**Kick-off: glass vacuum filter holder for 47 mm membranes**

Analytical labs clear solvents and buffers through 47 mm membranes, or collect particles on them for analysis. They need a glass holder that goes between sample and receiving flask, in a mid-priced range where cost matters but leaks and breakage matter more. Plan on 4,000 a year.

**Capacity.** 250 mL marked, at least 300 mL to the brim. Marks from 100 mL up, true within 5% and lasting through washing.

**Membrane.** Bought 47 mm discs, about 0.15 mm thick, with at least 8.5 cm² left open. They need at least 35 N, evenly round the edge. Forceps must be able to lift a wet one.

**Handling.** Membranes are changed many times a day: no tools, opened by one hand with no more than 40 N anywhere in the travel. Anything that supports the membrane must rinse from both sides.

**Fits.** Standard taper 40/35 to the flask. We also supply the flask's ground neck; the glassblower fuses it to a 1 L body whose opening is 43 mm outside and 36 mm inside. Vacuum hose is 8 mm bore.

**Duty.** Up to 0.95 bar below atmosphere, 4 °C to the 121 °C autoclave, water, ethanol and common solvents. Filtrate must not reach the pump hose or the ground joint.

**Size.** Sets stand in rows under a shelf: no more than 280 mm above the flask body and 170 mm from its centreline. No more than 800 g without the flask body, or the flask tips.

**Making.** We are a laboratory glass maker with lathes, torches, moulds, annealing ovens, grinding and decorating. Outside we can buy sheet metal, machining, castings, mouldings, wire goods, rubber and standard hardware.

**Design reasoning**

**What the brief loads**

1. **Three loads size the parts.** Full vacuum is 0.095 MPa on everything below the membrane. The membrane edge needs at least 35 N. The hand may give at most 40 N, even with the holder wide open. The last two pull against each other and settle the clamp.

**Getting 300 mL under the shelf**

2. **A wide funnel on a narrow neck.** A straight tube at the membrane's 35 mm opening has 9.6 cm² of area, so 300 mL would stand 312 mm tall on its own. I neck a 67.4 mm bore down to 35 mm instead. The funnel is 119 mm high and holds about 330 mL. The set stands 249 mm above the flask body.

3. **Marks by one fixed tool.** In this bore 25 mL is 7 mm of height, and 5% of 100 mL is 1.4 mm. Marks at fixed heights hold that only if bore and shoulder come out true enough; their tolerances must be worked out before we skip calibrating each funnel. The ticks are impressed 0.2 mm deep while the glass is hot, and enamelled in the groove, where washing rubs them less than print on the surface.

**Sealing on the membrane itself**

4. **Glass, membrane, glass.** A rubber ring would have to suit every solvent. I pinch the membrane between ground borosilicate 3.3 faces instead. The base has a seat 47.4 mm across and 0.8 mm deep with a 45° wall. The funnel's spigot, 47 mm across and 1 mm high, enters it. The flanges stay 0.3 mm apart, so the whole clamp force goes through the membrane. The land is about 3.3 mm wide: 44 N on 450 mm² is 0.1 MPa.

5. **A dent for forceps.** It reaches 0.5 mm under the membrane's edge at the back. It costs the seal about 0.4 mm of land there.

6. **A loose screen, not a fused frit.** A frit fused into the base cannot be taken out and rinsed from both sides. I use 100 mesh cloth on a perforated stainless 316 plate, on a PTFE gasket that keeps steel off the glass ledge. The stack is 1.94 mm in a well 2.15 mm deep. It must never stand proud, or the funnel would land on the screen and not on the seal.

7. **Plate thickness.** It carries 0.095 × π × 19.8² = 117 N. A solid 1.21 mm plate on the 36 mm throat would see 26 MPa. Webs of 1.2 in a 5.2 mm pitch raise that to about 113 MPa, against a yield near 205.

**Keeping filtrate out of the pump**

8. **A long drip tube.** The tip lies 30 mm down inside the flask's neck and 47 mm below the bore of the side arm. It is slanted at 30°, with its point away from the arm. Air rises round the tube through a 31 mm neck bore. The tip stops 3 mm inside the socket's mouth, which guards it on the bench.

9. **Walls for handling, not vacuum.** The 3 mm wall round the drip tube sees 0.095 × 23.5 / 3 = 0.7 MPa, against about 7 MPa allowed in borosilicate.

**One hand, 35 N at the glass, 40 N at the grip**

10. **A sprung fork clamp.** A screwed ring takes two hands, and its force depends on the user. Two forked levers on one pin, sprung apart behind it, give the same force each time. The pin lies 43.5 mm from the glass axis.

11. **Soft springs, wound well up.** Two torsion springs of 2.7 mm wire, 5.5 turns on 18.6 mm, give about 26.4 N mm per degree each. Wound 36° they give 2 × 26.4 × 36 = 1.90 N m, or 44 N at the glass. The handles meet 25.7° further on, at 3.26 N m, which is 36 N on a 90 mm arm. With three turns the same clamp force would end at about 49 N.

12. **Force over the middle of the seal.** The upper prongs bear on round heels over the glass axis. The lower prongs lie flat under the base flange on both sides of it, so the clamp does not rock.

13. **Handles sloping down.** A level upper handle of this length would reach 177 mm from the centreline. Sloped, it reaches 153 mm.

14. **Aluminium levers.** They are pressed from 2.28 mm 5052-H32, with side walls for stiffness. Stainless of similar strength would add roughly 150 g and use up the mass allowance. The upper handle leaves its walls 34 mm wide: 36 N × 82 mm on that section is 100 MPa nominal.

**Making 4,000 a year**

- **Funnel, base, socket, flask neck:** worked from tube on the glass lathe, annealed, then ground. This asks for round corners and for grinding stock on seat, face and tapers.
- **Socket taper:** ground before the base is sealed in, because the drip tube would block the wheel.
- **Levers:** laser-cut blanks, one forming tool each, then trimmed, pierced, drilled in line through the ears and tumbled. This asks for one thickness, no undercut, and inside bends of 2.3 mm.
- **Pin:** turned stainless 303 bar, 6.35 mm.
- **Spring sleeve:** sawn stainless 304 tube.
- **Springs:** coiled from stainless 301 wire, left and right hand, and stress-relieved.
- **Screen plate:** laser-cut, tumbled, passivated after welding.
- **Gasket:** cut from skived PTFE sheet.
- **Bought:** wire cloth, membranes, PTFE joint sleeve, two DIN 6799 size 5 clips.

**Putting it together**

1. Ring-seal the base into the ground socket, anneal, then grind well, seat and face.
2. Weld the cloth to the plate round its edge.
3. Slide a spring onto each end of the sleeve and lay them in the lower lever.
4. Press the upper lever down in a jig, push the pin through, snap on both clips.
5. Slip the joint sleeve over the flask's cone and seat the base on it. Lay in gasket, screen and membrane, then set down the funnel.
6. Squeeze the clamp, slide it over both flanges from the side opposite the arm, and let go.

**Check against the brief**

| Target | Verdict |
|---|---|
| 250 mL marked, 300 mL to the brim | Capacity met, about 330 mL to the brim; ticks run from 100 to 250 mL, but the figures beside them must still be added |
| Marks within 5%, lasting | To be tested |
| 47 mm discs, 8.5 cm² open | Met, 47.4 mm seat and 9.6 cm² at the funnel; the plate's holes open 48% of that, and the cloth drains sideways over the webs |
| 35 N on the membrane | Met by calculation, 44 N; evenness to be tested |
| Wet membrane lifts with forceps | To be tested |
| No tools, one hand, 40 N | No tools and one hand met; 21 N on the glass to 36 N at the stop, gripped 24 mm from the handle tips, but 3260 / 81 = 40 N only 9 mm nearer the pin and more beyond, where a hand can well sit; an earlier stop must shorten the travel |
| Support rinses from both sides | Met, it tips out into the hand |
| 40/35 joint, flask opening, 8 mm hose | Met: 40 mm and 1 in 10 over 35 mm; neck 43 mm outside and 36 mm inside; the hose crests are 9.5 mm |
| 0.95 bar vacuum | Cap wall and screen plate met by calculation; arm root, ring seal and leakage to be tested |
| 4 to 121 °C, solvents | Glass, stainless and PTFE met, as PTFE, the lowest of them, serves to about 260 °C; autoclave cycles to be tested, aluminium levers included |
| No filtrate in hose or joint | To be tested, with foaming samples too |
| 280 mm high | Met, 249 mm |
| 170 mm from centreline | Met, 153 mm |
| 800 g | Met by estimate, about 0.7 kg: 0.5 kg of glass, 0.18 kg of clamp |
| Mid-range cost | Not costed; parts and glasswork must be priced at 4,000 a year before release |

**Trade-offs and open points**

- The bends and shoulders raise the upper handle's peak stress to an estimated 150 MPa at the stop, against a yield of at least 160. That is too close for an estimate, and fatigue from daily opening is still to be worked out for levers and springs. Thicker sheet or the earlier stop must lower the stress. It needs a load test.
- With sheet tolerances the screen may lie only about 0.03 mm under flush, before any error in grinding the well. The well must be drawn deeper by that error.
- The gasket has filtrate on both edges, so it must be rinsed between samples.
- Vacuum wedges the taper. Freeing it dry may take an estimated 2.2 N m of twist, so a PTFE sleeve of 0.1 mm lies between the ground faces and lifts the socket 0.1 / 0.05 = 2 mm. The taper carries 0.095 × π × 20² = 119 N; at a friction of 0.1 that leaves 119 × 0.1 / (0.1 + 0.05) × 20 = 1.6 N m. A hand that levers on the side arm for it can still snap the glass and be cut. This stays open: the socket needs a proper grip, or the arm a detachable hose nozzle. Before release the joint must be tested with its sleeve for leakage and for the twist after full vacuum.
- Bleach stains the levers; they are wiped with ethanol.

design.py (build123d, millimetres) builds the pieces and their assembly, and ends with product, the parts list, where each made piece names the folder of its shop programs. Its other words: bodies: what moves as one, the first standing still; joins: how the copies of a body hold; joints: a tree, each at 0 in the pose drawn; after: joints that move first; holds_by: the pair that keeps a setting, or hand, or load; loose: taken away before the rest moves; stops: copies that meet at the end of a range; springs: their two ends; order: each copy with the way it comes from, and how far; show: about six seconds of the product at work; stands: false if it is held, hung or bolted down; mounted: what a wall, door or bench holds; prop: only held or worked on; part_of: the larger machine; yearly: how many are made in a year; spec: the ratings, loads, sizes and flows of such a product.

FILE: design.py
"""Glass vacuum filter holder for 47 mm membranes, with a 40/35 joint and a spring clamp."""
from math import asin, atan2, cos, degrees, hypot, pi, radians, sin, tan
from types import SimpleNamespace

from build123d import *


# Ground joint: standard taper 40/35, 1 in 10 on the diameter
JOINT_R, JOINT_LENGTH, JOINT_TAPER = 20, 35, 0.05
JOINT_SLEEVE = 0.1  # wall of the PTFE sleeve between cone and socket, which lifts the socket

# Flask neck: it ends at its flare, and the body of the 1 L flask is left off
STUB_HEIGHT, STUB_R, STUB_BORE_R, FLARE_R, FLARE_HEIGHT = 16, 19, 15.5, 21.7, 10

# Socket and base, from the mouth of the socket; a ring seal fuses them at the top of the dome
BASE_HEIGHT, BASE_FLANGE_R, BASE_FLANGE, FLANGE_EDGE = 113, 29.5, 11.5, 0.6
LIP_R, LIP, SOCKET_R, CAP_R, CAP_WALL, CAP_Z, DOME_Z, LEAD_IN = 24.3, 4, 22.8, 23.5, 3, 42, 65, 0.5
WAIST_R, WAIST_Z, WAIST_LENGTH, BOWL_R, BOWL_Z = 10.3, 70.5, 9, 25, 91
RING_SEAL = [(12, 66.7), (13.2, 69.3)]
DRIP_R = 6.75
DRIP_BORE_R, DRIP_END, DRIP_BEVEL = 4.5, 3, 30  # the tube runs down the flask's neck to a slanted tip, which the socket guards

# Side arm for hose of 8 bore, along its length from the axis of the base
ARM_Z, ARM_REACH, ARM_ROOT_R, ARM_R, ARM_BORE_R = 52.5, 70, 4.9, 4.1, 2.5
BLEND_R, BLEND_END, CREST_R, CRESTS = 9.5, 26.5, 4.8, (ARM_REACH - 10, ARM_REACH - 4)

# Filter 47: the membrane lies in a shallow seat, sealed between its ground floor and the funnel's spigot
DISC_R, OPEN_R, MEMBRANE, MEMBRANE_SQUEEZE = 23.5, 17.5, 0.15, 0.02
SEAT_R, SEAT_DEPTH, SPIGOT, ROOT_R = 23.7, 0.8, 1, 0.3  # seat and spigot slope at 45 degrees, and keep the flanges 0.3 apart
DENT_R, DENT_Y, DENT_DEPTH = 8, 26.5, 1.6  # a dent at the back lets forceps under the membrane

# Support: even at its thickest it lies just under flush in a well that the membrane covers, so that neither it nor its gasket seals against the room
SCREEN_R, WELL_R, WELL_DEPTH, THROAT_R = 19.5, 19.8, 2.15, 18
GASKET, SCREEN, MESH = 0.5, 1.21, 0.23
SCREEN_HOLE, SCREEN_PITCH, SCREEN_RINGS = 4, 5.2, 3

# Funnel, from its ground face
FUNNEL_HEIGHT, FUNNEL_R, FUNNEL_BORE_R, RIM_R, RIM = 119, 38, 33.7, 40.3, 6.5
FUNNEL_FLANGE_R, FUNNEL_FLANGE, NECK_R, NECK_BORE_R = 29, 9, 25.5, 20
SHOULDER_Z, SHOULDER_RISE, SHOULDER_WALL = 29.5, 3.5, 6
TICKS_ML, TICK_LENGTH, TICK_TURN = range(100, 251, 25), 12.5, -72
TICK_DEPTH, TICK_R = 0.2, 0.5  # the enamel of the ticks lies in shallow, round, fire-finished grooves

# Levers, from the pivot, each with its plate on top and its walls hanging down
SHEET = 2.28  # for the load at the flat root of the handle
WALL_BEND, KINK_R, EAR_PLAY, FORK_TIP, REAR = 2.3, 7, 0.5, -57, 23
FORK_PLAY, MOUTH_LEAD = 0.8, 2.5  # the slots of the forks run straight to a short lead-in
EAR_R, EAR_LEAN, WALL_EDGE = 9, 20, 3.4
HANDLE_HALF, CROWN, KNEE_R, TIP_LENGTH, HANG_HOLE, HANG_FROM_TIP = 12, 5, 13, 24, 5, 14
UPPER = SimpleNamespace(half=24.2, kink=-6.5, flare=21, slot=NECK_R + FORK_PLAY, rake=24, knee=37, slope=-43, length=96.5, trim=(0, 0, 1))
LOWER = SimpleNamespace(half=UPPER.half - SHEET - EAR_PLAY, kink=-8, flare=24, slot=BOWL_R + FORK_PLAY, rake=31, knee=20, slope=60.5, length=96, trim=(1, 0, 0))

# Roots of the handles: half width, radius at the shoulder, length of the taper, and crown at the knee
# The upper handle leaves its walls wide and nearly flat, so that it bends evenly across; the lower is crowned from between its walls
UPPER.root, UPPER.root_r, UPPER.taper, UPPER.crown = 17, 5, 45, 1.2
LOWER.root, LOWER.root_r, LOWER.taper, LOWER.crown = 13, 3.5, 25, CROWN

# Clamp: each plate leans in by toe, and its prongs are set back by lift from the heel on
# The lower prongs lie flat on the base; the upper rock on their round heels over the glass axis
PIVOT_X, HEEL_R = 43.5, 60
UPPER.toe, UPPER.lift, UPPER.heel = 1.5, 3, -43
LOWER.toe, LOWER.lift, LOWER.heel = 2.5, 2.5, -33
STACK = BASE_FLANGE - SEAT_DEPTH + MEMBRANE - MEMBRANE_SQUEEZE + FUNNEL_FLANGE
HEEL_SAG = HEEL_R * (1 / cos(radians(UPPER.lift / 2)) - 1)
JAW = (STACK - HEEL_SAG - sum(lever.heel * sin(radians(lever.toe)) for lever in (UPPER, LOWER))) / sum(cos(radians(lever.toe)) for lever in (UPPER, LOWER))

# Pivot: the grooves take E-clips DIN 6799 5
PIVOT_HOLE, PIN_D, PIN_END, PIN_CHAMFER = 6.5, 6.35, 2, 0.7
GROOVE_D, GROOVE_WIDTH, GROOVE_Y = 5, 0.75, UPPER.half + 0.4
CLIP_D, CLIP, CLIP_MOUTH, CLIP_TURN = 11, 0.7, 4.1, 120
PIN_HALF = GROOVE_Y + GROOVE_WIDTH + PIN_END

# Two torsion springs, left and right hand, wound PRELOAD degrees from free to 1.9 N m together, and their sleeve
# Their inner legs press the middle of the upper lever and their outer legs the sides of the lower, so that neither is twisted
WIRE, COIL_R, COIL_PITCH, COILS, LEG, PRELOAD = 2.7, 9.3, 2.8, 5, 18, 36
LEG_TILT = degrees(asin(JAW / hypot(LEG, COIL_R + WIRE / 2)) - atan2(COIL_R + WIRE / 2, LEG))
WRAP = 360 * COILS + 180 - 2 * LEG_TILT - UPPER.toe - LOWER.toe
COIL_LENGTH = COIL_PITCH * WRAP / 360
INNER_LEG_Y = COIL_PITCH / 2
OUTER_LEG_Y = INNER_LEG_Y + COIL_LENGTH
SLEEVE_D, SLEEVE_WALL, SLEEVE_LENGTH = 14.287, 3.8, 37

# Places in the product
SOCKET_Z = STUB_HEIGHT + JOINT_SLEEVE / JOINT_TAPER
FACE_Z = SOCKET_Z + BASE_HEIGHT
SEAT_Z = FACE_Z - SEAT_DEPTH
WELL_Z = SEAT_Z - WELL_DEPTH
FUNNEL_Z = SEAT_Z + MEMBRANE - MEMBRANE_SQUEEZE
PIVOT_Z = FACE_Z - BASE_FLANGE + JAW * cos(radians(LOWER.toe)) + LOWER.heel * sin(radians(LOWER.toe))

# Travels: the handles in degrees, the rest in mm
SHUT, OPEN, WIDE_OPEN = -2.9, 12, 25.7
CLAMP_OFF, LIFT, MEMBRANE_LIFT, SCREEN_LIFT, GASKET_LIFT = 60, 45, 35, 25, 15

UP, ON_FLOOR = [0, 0, 1], (Align.CENTER, Align.CENTER, Align.MIN)


def outline(corners, plane=Plane.XY):
    """A face from corners (u, v); a third number rounds that corner."""
    with BuildSketch() as sketch:
        with BuildLine():
            Polyline([corner[:2] for corner in corners], close=True)
        make_face()
        for u, v, radius in (corner for corner in corners if len(corner) == 3):
            fillet(sketch.vertices().sort_by_distance((u, v, 0))[0], radius)
    return plane * sketch.face()


def both_sides(corners):
    return corners + [(x, -y, *radius) for x, y, *radius in reversed(corners)]


def turned(profile):
    """A solid of revolution about z from corners (r, z)."""
    on_axis = [(0, z) for r, z, *_ in (profile[-1], profile[0]) if r]
    with BuildPart() as solid:
        revolve(outline(profile + on_axis, Plane.XZ), Axis.Z)
    return solid.part


def ring(radius, thickness, bore_radius=0):
    with BuildPart() as part:
        Cylinder(radius, thickness, align=ON_FLOOR)
        if bore_radius:
            Hole(bore_radius)
    return part.part


def taper_r(depth):
    return JOINT_R - JOINT_TAPER * depth


def neck_profiles(stock=0):
    """Outside and room of the flask neck; stock is left on the cone for grinding."""
    top = STUB_HEIGHT + JOINT_LENGTH
    flare = [(0, 0), (FLARE_R, 0, 1.2), (STUB_R, FLARE_HEIGHT, 20), (STUB_R, STUB_HEIGHT - 1)]
    cone = [(JOINT_R + stock, STUB_HEIGHT), (taper_r(JOINT_LENGTH) + stock, top, 0.8), (0, top)]
    room = [(STUB_BORE_R + FLARE_R - STUB_R, -1), (STUB_BORE_R, FLARE_HEIGHT, 20), (STUB_BORE_R, top + 1)]
    return flare + cone, room


def make_flask_neck():
    outer, room = neck_profiles()
    with BuildPart() as neck:
        add(turned(outer))
        add(turned(room), mode=Mode.SUBTRACT)
    return neck.part


def make_joint_sleeve():
    """A thin cone on the taper of the flask neck."""
    wide, narrow = taper_r(0), taper_r(JOINT_LENGTH)
    with BuildPart() as sleeve:
        revolve(outline([(wide, 0), (wide + JOINT_SLEEVE, 0), (narrow + JOINT_SLEEVE, JOINT_LENGTH), (narrow, JOINT_LENGTH)], Plane.XZ), Axis.Z)
    return sleeve.part


def socket_profiles(stock=0):
    """Outside and room of the socket with its dome; stock is left on the taper for grinding."""
    (inner_r, inner_z), (outer_r, outer_z) = RING_SEAL
    lip = [(0, 0), (LIP_R, 0, 2), (LIP_R, LIP, 1.5), (SOCKET_R, LIP + 1, 1)]
    dome = [(CAP_R, CAP_Z), (CAP_R, DOME_Z, 16), (outer_r, outer_z), (0, outer_z)]
    taper = [(JOINT_R + 2 * LEAD_IN, -LEAD_IN), *((taper_r(z) - stock, z) for z in (LEAD_IN, JOINT_LENGTH))]
    dome_room = [(CAP_R - CAP_WALL, CAP_Z, 4), (CAP_R - CAP_WALL, DOME_Z - 2, 13), (inner_r, inner_z), (2 * outer_r - inner_r, 2 * outer_z - inner_z)]
    return lip + dome, taper + dome_room


def arm_profiles():
    """Outside and bore of the side arm, which begins in the wall of the cap."""
    start = CAP_R - CAP_WALL - 2
    blend = [(BLEND_R, start), (BLEND_R, CAP_R - CAP_WALL), (ARM_ROOT_R, BLEND_END, 8)]
    barbs = [corner for z in CRESTS for corner in ((ARM_R, z - 1.5, 1), (CREST_R, z, 0.8), (ARM_R, z + 2))]
    return blend + barbs + [(ARM_R - 0.5, ARM_REACH, 0.5), (0, ARM_REACH)], [(ARM_BORE_R, start - 1), (ARM_BORE_R, ARM_REACH + 1)]


def make_socket():
    (outer, room), (arm, arm_bore) = socket_profiles(), arm_profiles()
    sideways = Plane((0, 0, ARM_Z), z_dir=(-1, 0, 0))
    with BuildPart() as socket:
        add([turned(outer), sideways * turned(arm)])
        add([turned(room), sideways * turned(arm_bore)], mode=Mode.SUBTRACT)
    return socket.part


def seat_profile(stock=0):
    """The ground hollow in the flange of the base: ledge, well, seat and lead-in."""
    seat = BASE_HEIGHT - SEAT_DEPTH + stock
    well = [(THROAT_R, seat - WELL_DEPTH), (WELL_R - stock, seat - WELL_DEPTH, ROOT_R), (WELL_R - stock, seat, ROOT_R)]
    return well + [(SEAT_R, seat, ROOT_R), (SEAT_R + 2 * SEAT_DEPTH, seat + 2 * SEAT_DEPTH)]


def base_profiles(stock=0):
    """Outside and room of the base with its drip tube; stock is left on seat and face for grinding."""
    top, back = BASE_HEIGHT + stock, BASE_HEIGHT - BASE_FLANGE
    tube = [(0, DRIP_END), (DRIP_R, DRIP_END), (DRIP_R, WAIST_Z - 1.5, 1.5), *RING_SEAL]
    bowl = [(WAIST_R, WAIST_Z, 4), (WAIST_R, WAIST_Z + WAIST_LENGTH, 9), (BOWL_R, BOWL_Z, 10), (BOWL_R, back, 0.7)]
    flange = [(BASE_FLANGE_R, back, FLANGE_EDGE), (BASE_FLANGE_R, top, FLANGE_EDGE), (0, top)]
    room = [(DRIP_BORE_R, DRIP_END - 1), (DRIP_BORE_R, WAIST_Z + WAIST_LENGTH, 8), (THROAT_R + 3, BOWL_Z + 1.5, 8)]
    return tube + bowl + flange, room + seat_profile(stock)


def make_base():
    outer, room = base_profiles()
    with BuildPart() as base:
        add(turned(outer))
        add(turned(room), mode=Mode.SUBTRACT)
        split(bisect_by=Plane(Pos(DRIP_R, 0, DRIP_END) * Rot(0, DRIP_BEVEL, 0)))
        with Locations((0, DENT_Y, BASE_HEIGHT - DENT_DEPTH + DENT_R)):
            Sphere(DENT_R, mode=Mode.SUBTRACT)
    return base.part


def spigot_profile(stock=0):
    """The ground underside of the funnel, from the edge of its face."""
    return [(DISC_R, -stock, ROOT_R), (DISC_R + SPIGOT, SPIGOT - stock, ROOT_R), (FUNNEL_FLANGE_R, SPIGOT - stock, FLANGE_EDGE)]


def funnel_profiles(stock=0):
    """Outside and room of the funnel; stock is left on its face for grinding."""
    top, floor = FUNNEL_HEIGHT, SHOULDER_Z + SHOULDER_WALL
    flange = [(0, -stock), *spigot_profile(stock), (FUNNEL_FLANGE_R, FUNNEL_FLANGE, FLANGE_EDGE), (NECK_R, FUNNEL_FLANGE, 0.7)]
    body = [(NECK_R, SHOULDER_Z, 2), (FUNNEL_R, SHOULDER_Z + SHOULDER_RISE, 10)]
    rim = [(FUNNEL_R, top - RIM - 1, 1.5), (RIM_R, top - RIM + 1, 3), (RIM_R, top, 3.2), (0, top)]
    neck_room = [(OPEN_R, -1), (OPEN_R, FUNNEL_FLANGE / 2, 20), (NECK_BORE_R, 2 * FUNNEL_FLANGE, 20), (NECK_BORE_R, floor, 5)]
    body_room = [(FUNNEL_BORE_R, floor + SHOULDER_RISE + 1, 7), (FUNNEL_BORE_R, top - 2.5, 3), (FUNNEL_BORE_R + 3, top + 0.5)]
    return flange + body + rim, neck_room + body_room


def tick_levels():
    """The heights to which the marked volumes fill the funnel."""
    level = FUNNEL_HEIGHT / 2
    filled = (turned(funnel_profiles()[1]) & ring(FUNNEL_R, level)).volume
    return [level + (1000 * ml - filled) / (pi * FUNNEL_BORE_R**2) for ml in TICKS_ML]


def tick(length):
    """The groove of one tick, which runs leftward round the wall from +x."""
    with BuildPart() as groove:
        with BuildSketch(Plane.XZ), Locations((FUNNEL_R - TICK_DEPTH + TICK_R, 0)):
            Circle(TICK_R)
        revolve(axis=-Axis.Z, revolution_arc=degrees(length / FUNNEL_R))
        fillet(groove.faces().filter_by(GeomType.PLANE).edges(), 0.9 * TICK_R)
    return groove.part


def make_funnel():
    (outer, room), levels = funnel_profiles(), tick_levels()
    with BuildPart() as funnel:
        add(turned(outer))
        add(turned(room), mode=Mode.SUBTRACT)
        for groove, heights in ((tick(TICK_LENGTH), levels[::2]), (tick(TICK_LENGTH / 2), levels[1::2])):
            with Locations([(0, 0, z) for z in heights]):
                add(groove, mode=Mode.SUBTRACT)
    return funnel.part


def make_gasket():
    return ring(SCREEN_R, GASKET, OPEN_R)


def screen_holes():
    places = [place for n in range(1, SCREEN_RINGS + 1) for place in PolarLocations(n * SCREEN_PITCH, 6 * n)]
    return [(0, 0)] + [(place.position.X, place.position.Y) for place in places]


def make_screen_plate():
    holes = screen_holes()
    with BuildPart() as plate:
        Cylinder(SCREEN_R, SCREEN, align=ON_FLOOR)
        with Locations(holes):
            Hole(SCREEN_HOLE / 2)
    return plate.part


def make_screen_mesh():
    return ring(SCREEN_R, MESH)


def make_membrane():
    return ring(DISC_R, MEMBRANE)


def channel(lever, grow):
    """The room between a lever's walls, grown by so much; the walls flare toward the fork, and the prongs are set back from the heel."""
    front, back, side, top = FORK_TIP - 2, REAR + 1, lever.half - SHEET + grow, JAW + grow
    kink = lever.kink + (grow - SHEET) * tan(radians(lever.flare / 2))
    plan = [(front, side + (kink - front) * tan(radians(lever.flare))), (kink, side, KINK_R + SHEET - grow), (back, side)]
    roof = [(front - 1, top + (lever.heel - front + 1) * tan(radians(lever.lift))), (lever.heel, top, HEEL_R - grow), (back + 1, top)]
    with BuildPart() as room:
        extrude(outline(both_sides(plan)), JAW + 2 * SHEET, both=True)
        extrude(outline(roof + [(back + 1, 2 * JAW), (front - 1, 2 * JAW)], Plane.XZ), 3 * lever.half, both=True, mode=Mode.SUBTRACT)
        fillet([edge for edge in room.edges() if edge.center().Z > top - 1 and abs(edge.center().Y) > 1], WALL_BEND + grow)
    return room.part


def flat_half(lever):
    """Half the width of the plate between the bends of its walls."""
    return lever.half - SHEET - WALL_BEND


def handle_section(lever, y):
    """The handle cut lengthwise at y. Toward the edges its knee and its end shift, which crowns it."""
    slope, across, long = radians(lever.slope), (y / HANDLE_HALF) ** 2, 1.5 * lever.length
    knee_drop, end_drop = lever.crown * across, (2 * CROWN - lever.crown) * across

    def face(z, sheet):
        knee, end = (lever.knee + (drop + sheet * (hypot(1, 2 * drop / (y or 1)) - cos(slope))) / sin(slope) for drop in (knee_drop, end_drop))
        return [(EAR_R, z), (knee, z, KNEE_R - knee_drop + (sheet if slope > 0 else -sheet)), (end + long * cos(slope), z + long * sin(slope))]

    return outline(face(JAW + SHEET, 0) + face(JAW, SHEET)[::-1], Plane.XZ.offset(-y))


def pressing(lever):
    """A lever as it leaves the press, before it is trimmed."""
    half = flat_half(lever) - 0.1
    with BuildPart() as shell:
        add(channel(lever, SHEET))
        add(channel(lever, 0), mode=Mode.SUBTRACT)
        with Locations((EAR_R + REAR / 2, 0, JAW)):
            Box(REAR, 2 * half, 4 * SHEET, mode=Mode.SUBTRACT)
        loft([handle_section(lever, y) for y in (-half, 0, half)])
    return shell.part


def handle_plane(lever):
    """Along the crown of the handle, from its knee."""
    return Plane(Pos(lever.knee, 0, JAW + SHEET) * Rot(0, -lever.slope, 0))


def fork_plan(lever):
    """A lever from above: the slot round the neck with its lead-in, the shoulders and the handle."""
    wide, long = 3 * lever.half, lever.knee + lever.length
    handle = [(REAR, lever.root, lever.root_r), (REAR + lever.taper, HANDLE_HALF, 60), (long, HANDLE_HALF)]
    slot = [(lever.slot - PIVOT_X, lever.slot, lever.slot - 1), (FORK_TIP + MOUTH_LEAD, lever.slot, 3), (FORK_TIP, lever.slot + MOUTH_LEAD, 3)]
    return outline(both_sides(slot + [(FORK_TIP, wide), (REAR, wide)] + handle))


def wall_scrap(lever):
    """What is trimmed from the walls, seen from the side. The ear's flanks lean by EAR_LEAN and the lever's rake."""
    ear = Vector(0, -EAR_R / sin(radians(90 + EAR_LEAN - lever.rake) / 2)).rotate(Axis.Z, (lever.rake + EAR_LEAN - 90) / 2)
    throat_x = ear.X - (WALL_EDGE - ear.Y) * tan(radians(EAR_LEAN))
    heel_z = ear.Y + (REAR - ear.X) * tan(radians(lever.rake))
    top, front, back = JAW - WALL_BEND, FORK_TIP - 1, REAR + 2
    edge = [(FORK_TIP, top), (FORK_TIP, WALL_EDGE, 2), (throat_x, WALL_EDGE, 7), (ear.X, ear.Y, EAR_R), (REAR, heel_z, 4), (REAR, top)]
    return outline(edge + [(back, top), (back, -2 * JAW), (front, -2 * JAW), (front, top)], Plane.XZ)


def trimmed(lever):
    crown = handle_plane(lever)
    with BuildPart() as part:
        add(pressing(lever))
        extrude(fork_plan(lever), 2 * lever.length, both=True, mode=Mode.INTERSECT)
        extrude(wall_scrap(lever), 3 * lever.half, both=True, mode=Mode.SUBTRACT)
        with BuildSketch(crown):  # rounded tip
            with Locations((lever.length - TIP_LENGTH, 0)):
                Rectangle(lever.length, 4 * HANDLE_HALF, align=(Align.MIN, Align.CENTER))
                Ellipse(TIP_LENGTH, HANDLE_HALF + 0.1, mode=Mode.SUBTRACT)
        extrude(amount=4 * CROWN, dir=lever.trim, both=True, mode=Mode.SUBTRACT)
        with Locations(crown * Pos(lever.length - HANG_FROM_TIP, 0)):
            Hole(HANG_HOLE / 2, CROWN)
        with Locations(Plane.XZ):
            Hole(PIVOT_HOLE / 2)
    return part.part


def make_upper_lever():
    return trimmed(UPPER)


def make_lower_lever():
    return trimmed(LOWER)


def make_pivot_pin():
    with BuildPart() as pin:
        Cylinder(PIN_D / 2, 2 * PIN_HALF)
        chamfer(pin.edges().filter_by(GeomType.CIRCLE), PIN_CHAMFER)
        with BuildSketch(Plane.XZ):
            with GridLocations(0, 2 * GROOVE_Y + GROOVE_WIDTH, 1, 2), Locations((GROOVE_D / 2, 0)):
                Rectangle(1, GROOVE_WIDTH, align=(Align.MIN, Align.CENTER))
        revolve(axis=Axis.Z, mode=Mode.SUBTRACT)
    return pin.part


def make_e_clip():
    with BuildPart() as clip:
        with BuildSketch():
            Circle(CLIP_D / 2)
            Circle(GROOVE_D / 2, mode=Mode.SUBTRACT)
            add(outline(both_sides([(0, CLIP_MOUTH / 2), (2, CLIP_MOUTH / 2), (CLIP_D / 2, CLIP_MOUTH)])), mode=Mode.SUBTRACT)
            with PolarLocations(GROOVE_D / 2 - 0.4, 2, 120, 240):
                Circle(1.4, mode=Mode.SUBTRACT)
        extrude(amount=CLIP)
    return clip.part


def make_spring_sleeve():
    return ring(SLEEVE_D / 2, SLEEVE_LENGTH, SLEEVE_D / 2 - SLEEVE_WALL)


def make_spring():
    with BuildPart() as spring:
        with BuildLine():
            coil = Helix(COIL_PITCH, COIL_LENGTH, COIL_R, lefthand=True)
        with BuildSketch(Plane(coil @ 0, z_dir=coil % 0)):
            Circle(WIRE / 2)
        sweep(is_frenet=True)
        for end in spring.faces().filter_by(GeomType.PLANE):
            extrude(end, LEG, dir=end.normal_at().project_to_plane(Plane.XY))
    return spring.part


def make_mirror_spring():
    return mirror(make_spring(), Plane.XY)


PIVOT = Pos(PIVOT_X, 0, PIVOT_Z)
ON_PIN, ABOVE, BELOW = PIVOT * Rot(90, 0, 0), PIVOT * Rot(0, -UPPER.toe, 0), PIVOT * Rot(180, -LOWER.toe, 0)
WOUND = ON_PIN * Rot(0, 0, -90 - LEG_TILT - LOWER.toe)

if __name__ == "__main__":
    e_clip = make_e_clip()
    assembly = Compound(children=[
        Pos(0, 0, 0) * make_flask_neck(),  # Flask neck-1
        Pos(0, 0, STUB_HEIGHT) * make_joint_sleeve(),  # Joint sleeve-1
        Pos(0, 0, SOCKET_Z) * make_socket(),  # Socket-1
        Pos(0, 0, SOCKET_Z) * make_base(),  # Base-1
        Pos(0, 0, WELL_Z) * make_gasket(),  # Gasket-1
        Pos(0, 0, WELL_Z + GASKET) * make_screen_plate(),  # Screen plate-1
        Pos(0, 0, WELL_Z + GASKET + SCREEN) * make_screen_mesh(),  # Screen mesh-1
        Pos(0, 0, SEAT_Z) * make_membrane(),  # Membrane-1
        Pos(0, 0, FUNNEL_Z) * Rot(0, 0, TICK_TURN) * make_funnel(),  # Funnel-1
        ABOVE * make_upper_lever(),  # Upper lever-1
        BELOW * make_lower_lever(),  # Lower lever-1
        ON_PIN * make_pivot_pin(),  # Pivot pin-1
        *[ON_PIN * Pos(0, 0, side * (GROOVE_Y + GROOVE_WIDTH / 2) - CLIP / 2) * Rot(0, 0, CLIP_TURN) * e_clip for side in (1, -1)],  # E-clip
        ON_PIN * Pos(0, 0, -SLEEVE_LENGTH / 2) * make_spring_sleeve(),  # Spring sleeve-1
        WOUND * Pos(0, 0, -OUTER_LEG_Y) * make_spring(),  # Spring-1
        WOUND * Pos(0, 0, OUTER_LEG_Y) * make_mirror_spring(),  # Mirror spring-1
    ])

GLASS = {"material": "borosilicate glass 3.3", "finish": "clear"}
STAINLESS = {"material": "stainless steel 316", "finish": "stainless steel"}
ALUMINIUM = {"material": "aluminium 5052-H32", "finish": "aluminium"}
SPRING_WIRE = {"material": "stainless spring steel 301", "finish": "stainless steel"}
SPRINGS = {"Spring-1": 1, "Mirror spring-1": -1}
UNCLAMPED = {"squeeze": OPEN, "clamp": CLAMP_OFF}
UNCOVERED = {**UNCLAMPED, "funnel": LIFT}
BY_RIM, BY_CAP, BY_EDGE = [0, -RIM_R, FUNNEL_Z + FUNNEL_HEIGHT - RIM / 2], [0, -CAP_R, SOCKET_Z + CAP_Z], [0, DISC_R, SEAT_Z]


def lifts(body, on, z, travel, after):
    return {"name": body, "type": "slide", "on": on, "moves": body, "at": [0, 0, z], "axis": UP, "range": [0, travel], "loose": True, "after": after}


def act(name, joint, grip, at, hold, by, curve):
    return {"act": name, "joint": joint, "from": curve[0][0], "to": curve[-1][0], "grip": grip, "at": at, "hold": hold, "by": by, "curve": curve, "source": "worked"}


def grip_on(lever, place):
    return list((place * handle_plane(lever).location * Pos(lever.length - TIP_LENGTH, 0)).position)


def leg_tip(place, y):
    return list((place * Rot(0, -LEG_TILT, 0) * Pos(LEG, y, COIL_R)).position)


product = {
    "name": "Glass vacuum filter holder, 47 mm, 250 mL",
    "yearly": 4000,
    "pieces": {
        "Flask neck": {"folder": "flask_neck", **GLASS},
        "Joint sleeve": {"bought": "PTFE sleeve for ground joint 40/35, 0.1 mm wall", "material": "PTFE", "finish": "white plastic", "grams": 0.9},
        "Socket": {"folder": "socket", **GLASS},
        "Base": {"folder": "base", **GLASS},
        "Funnel": {"folder": "funnel", **GLASS},
        "Gasket": {"folder": "gasket", "material": "PTFE", "finish": "white plastic"},
        "Screen plate": {"folder": "screen_plate", **STAINLESS},
        "Screen mesh": {"bought": "woven wire filter mesh disc, 100 mesh", "grams": 0.7, **STAINLESS},
        "Membrane": {"bought": "hydrophilic PTFE filter membrane 47 mm, 0.45 um", "material": "PTFE", "finish": "white plastic", "grams": 0.1, "prop": True},
        "Upper lever": {"folder": "upper_lever", **ALUMINIUM},
        "Lower lever": {"folder": "lower_lever", **ALUMINIUM},
        "Pivot pin": {"folder": "pivot_pin", "material": "stainless steel 303", "finish": "stainless steel"},
        "E-clip": {"bought": "DIN6799 5", "material": "stainless spring steel 301", "finish": "blackened steel"},
        "Spring sleeve": {"folder": "spring_sleeve", "material": "stainless steel 304", "finish": "stainless steel"},
        "Spring": {"folder": "spring", **SPRING_WIRE},
        "Mirror spring": {"folder": "mirror_spring", **SPRING_WIRE},
    },
    "bodies": {
        "flask": ["Flask neck-1"],
        "joint sleeve": ["Joint sleeve-1"],
        "base": ["Base-1", "Socket-1"],
        "gasket": ["Gasket-1"],
        "screen": ["Screen plate-1", "Screen mesh-1"],
        "membrane": ["Membrane-1"],
        "funnel": ["Funnel-1"],
        "lower lever": ["Lower lever-1", "Pivot pin-1", "E-clip-1", "E-clip-2", "Spring sleeve-1", *SPRINGS],  # pin and sleeve are free to turn
        "upper lever": ["Upper lever-1"],
    },
    "joins": [
        ["Socket-1", "Base-1", "weld"],  # the ring seal, made in the flame once the taper is ground
        ["Screen mesh-1", "Screen plate-1", "weld"],  # a laser seam round the edge, which fuses the ends of the wires
    ],
    "joints": [
        lifts("joint sleeve", "flask", STUB_HEIGHT, LIFT, {}),  # it may also come off with the base
        {**lifts("base", "joint sleeve", SOCKET_Z, LIFT, {}), "type": "turn-slide"},
        lifts("gasket", "base", WELL_Z, GASKET_LIFT, {**UNCOVERED, "membrane": MEMBRANE_LIFT, "screen": SCREEN_LIFT}),
        lifts("screen", "base", SEAT_Z, SCREEN_LIFT, {**UNCOVERED, "membrane": MEMBRANE_LIFT}),
        lifts("membrane", "base", SEAT_Z, MEMBRANE_LIFT, UNCOVERED),
        {**lifts("funnel", "base", FUNNEL_Z, LIFT, UNCLAMPED), "holds_by": ["Funnel-1", "Upper lever-1"]},
        # The clamp sticks by the friction of its sprung forks, and comes right off once it is squeezed; in the hand both levers swing
        {"name": "clamp", "type": "slide", "on": "base", "moves": "lower lever", "at": [0, 0, FACE_Z - BASE_FLANGE], "axis": [1, 0, 0], "range": [0, CLAMP_OFF],
         "loose": True, "after": {"squeeze": OPEN}, "holds_by": ["Lower lever-1", "Base-1"]},
        # Only off the glass does it run from fork on fork to handle on handle; on the glass it has 20 degrees, from the funnel's flange to its shoulder
        {"name": "squeeze", "type": "hinge", "on": "lower lever", "moves": "upper lever", "at": [PIVOT_X, 0, PIVOT_Z], "axis": [0, 1, 0], "range": [SHUT, WIDE_OPEN],
         "after": {"clamp": CLAMP_OFF}},
    ],
    "stops": [{"joint": "squeeze", "at": angle, "between": ["Upper lever-1", "Lower lever-1"]} for angle in (SHUT, WIDE_OPEN)],
    "springs": [{"copy": copy, "from": ["lower lever", leg_tip(BELOW, -side * OUTER_LEG_Y)], "to": ["upper lever", leg_tip(ABOVE, side * INNER_LEG_Y)]} for copy, side in SPRINGS.items()],
    "order": [
        {"group": "base", "steps": [{"put": ["Socket-1"]}, {"put": ["Base-1"], "from": UP, "travel": WAIST_Z}]},
        {"group": "screen", "steps": [{"put": ["Screen plate-1"]}, {"put": ["Screen mesh-1"], "from": UP, "travel": 5}]},
        {"group": "coil", "steps": [{"put": ["Spring sleeve-1"]}, *[{"put": [copy], "from": [0, side, 0], "travel": 25} for copy, side in SPRINGS.items()]]},
        {"group": "clamp", "steps": [
            {"put": ["Lower lever-1"]},
            {"put": ["@coil"], "from": UP, "travel": 30},
            {"put": ["Upper lever-1"], "from": UP, "travel": 40},  # a jig presses it down, which winds the springs
            {"put": ["Pivot pin-1"], "from": [0, 1, 0], "travel": 55},
            {"put": ["E-clip-1", "E-clip-2"], "from": [-cos(radians(CLIP_TURN)), 0, -sin(radians(CLIP_TURN))], "travel": 12},
        ]},
        {"put": ["Flask neck-1"]},
        {"put": ["Joint sleeve-1"], "from": UP, "travel": LIFT},
        {"put": ["@base"], "from": UP, "travel": LIFT},
        *[{"put": [copy], "from": UP, "travel": 20} for copy in ("Gasket-1", "@screen", "Membrane-1", "Funnel-1")],
        {"put": ["@clamp"], "from": [1, 0, 0], "travel": CLAMP_OFF},  # it goes on squeezed open, not as it sits
    ],
    "show": [{"move": move, "seconds": 0.8} for move in (
        {"squeeze": OPEN}, {"clamp": CLAMP_OFF}, {"squeeze": SHUT, "funnel": LIFT}, {"membrane": MEMBRANE_LIFT, "screen": SCREEN_LIFT, "gasket": GASKET_LIFT},
        {"membrane": 0, "screen": 0, "gasket": 0}, {"squeeze": OPEN, "funnel": 0}, {"clamp": 0}, {"squeeze": 0})],
    "stands": False,
    "part_of": "vacuum filtration set on a 1 L flask",
    "mounted": ["Flask neck-1"],  # nothing is bolted down: the body of the flask carries this neck and closes it
    "spec": {
        "mates": [["Base-1", "filter 47"], ["Membrane-1", "filter disc 47"], ["Socket-1", "NS 40/35 socket"], ["Flask neck-1", "NS 40/35 cone"]],
        "wetted": ["Funnel-1", "Membrane-1", "Screen mesh-1", "Screen plate-1", "Gasket-1", "Base-1", "Flask neck-1"],
        "meets": ["water", "ethanol", "solvents", "autoclave"],
        "range_c": [4, 121],
        "bar": -0.95,
        "flows": [
            {"of": "water", "bar": 0.95, "in": [0, 0, FUNNEL_Z + FUNNEL_HEIGHT - 5], "out": [0, 0, SOCKET_Z + DRIP_END + DRIP_R], "bore": SCREEN_HOLE},
            {"of": "air", "bar": 0.95, "in": [0, 0, 2], "out": [1 - ARM_REACH, 0, SOCKET_Z + ARM_Z], "bore": 4},  # from the flask to the pump
        ],
        "loads": [{"joint": "squeeze", "newtons": 36}, {"on": "Screen plate-1", "newtons": round(0.095 * pi * WELL_R**2), "way": [0, 0, -1]}],  # the springs wide open; full vacuum
        "acts": [  # the forces of hose, taper and wet membrane rest on usual friction and stiffness
            act("slip on the joint sleeve", "joint sleeve", "Joint sleeve-1", [0, -JOINT_R, STUB_HEIGHT], "Flask neck-1", [], [[LIFT, -0.009], [0, -0.009]]),
            act("ground joint", "base.slide", "Socket-1", BY_CAP, "Flask neck-1", [["Socket-1", "Joint sleeve-1"]], [[LIFT, -1.6], [0.5, -1.6], [0.1, 3], [0, 10]]),
            {"act": "hose on barb", "mate": "hose of 8 bore", "from": 0, "to": 18, "at": [-ARM_REACH, 0, SOCKET_Z + ARM_Z], "hold": "Socket-1",
             "by": ["rubber stretched over two crests"], "curve": [[0, 0], [4, 22], [7, 18], [10, 34], [18, 36]], "source": "worked"},
            act("lay in the gasket", "gasket", "Gasket-1", [0, -OPEN_R, WELL_Z], "Base-1", [], [[GASKET_LIFT, -0.003], [0, -0.003]]),
            act("lay in the screen", "screen", "Screen plate-1", [0, -SCREEN_R, WELL_Z + GASKET + SCREEN], "Base-1", [], [[SCREEN_LIFT, -0.08], [0, -0.08]]),
            act("lay on the membrane", "membrane", "Membrane-1", BY_EDGE, "Base-1", [], [[MEMBRANE_LIFT, -0.001], [0, -0.001]]),
            act("set down the funnel", "funnel", "Funnel-1", BY_RIM, "Base-1", [], [[LIFT, -2.9], [0, -2.9]]),
            act("spring clamp", "squeeze", "Upper lever-1", grip_on(UPPER, ABOVE), "Lower lever-1", list(SPRINGS), [[SHUT, 19], [0, 21], [OPEN, 28], [WIDE_OPEN, 36]]),
            act("slide the open clamp on", "clamp", "Lower lever-1", grip_on(LOWER, BELOW), "Funnel-1", ["light rubbing of the open forks"], [[CLAMP_OFF, 0], [30, 0], [25, 0.4], [0, 0.4]]),
            act("lift", "funnel", "Funnel-1", BY_RIM, "Base-1", [], [[0, 2.9], [LIFT, 2.9]]),
            act("thin pick", "membrane", "Membrane-1", BY_EDGE, "Base-1", ["adhesion of the wet membrane"], [[0, 0.1], [2, 0.01], [MEMBRANE_LIFT, 0.01]]),
            act("twist the base free", "base.turn", "Socket-1", BY_CAP, "Flask neck-1", [["Socket-1", "Joint sleeve-1"], "the wedging that the vacuum has left"], [[0, 1600], [5, 300], [90, 120]]),
            act("ground joint", "base.slide", "Socket-1", BY_CAP, "Flask neck-1", [["Socket-1", "Joint sleeve-1"]], [[0, 6], [0.2, 1.7], [LIFT, 1.7]]),
        ],
    },
}
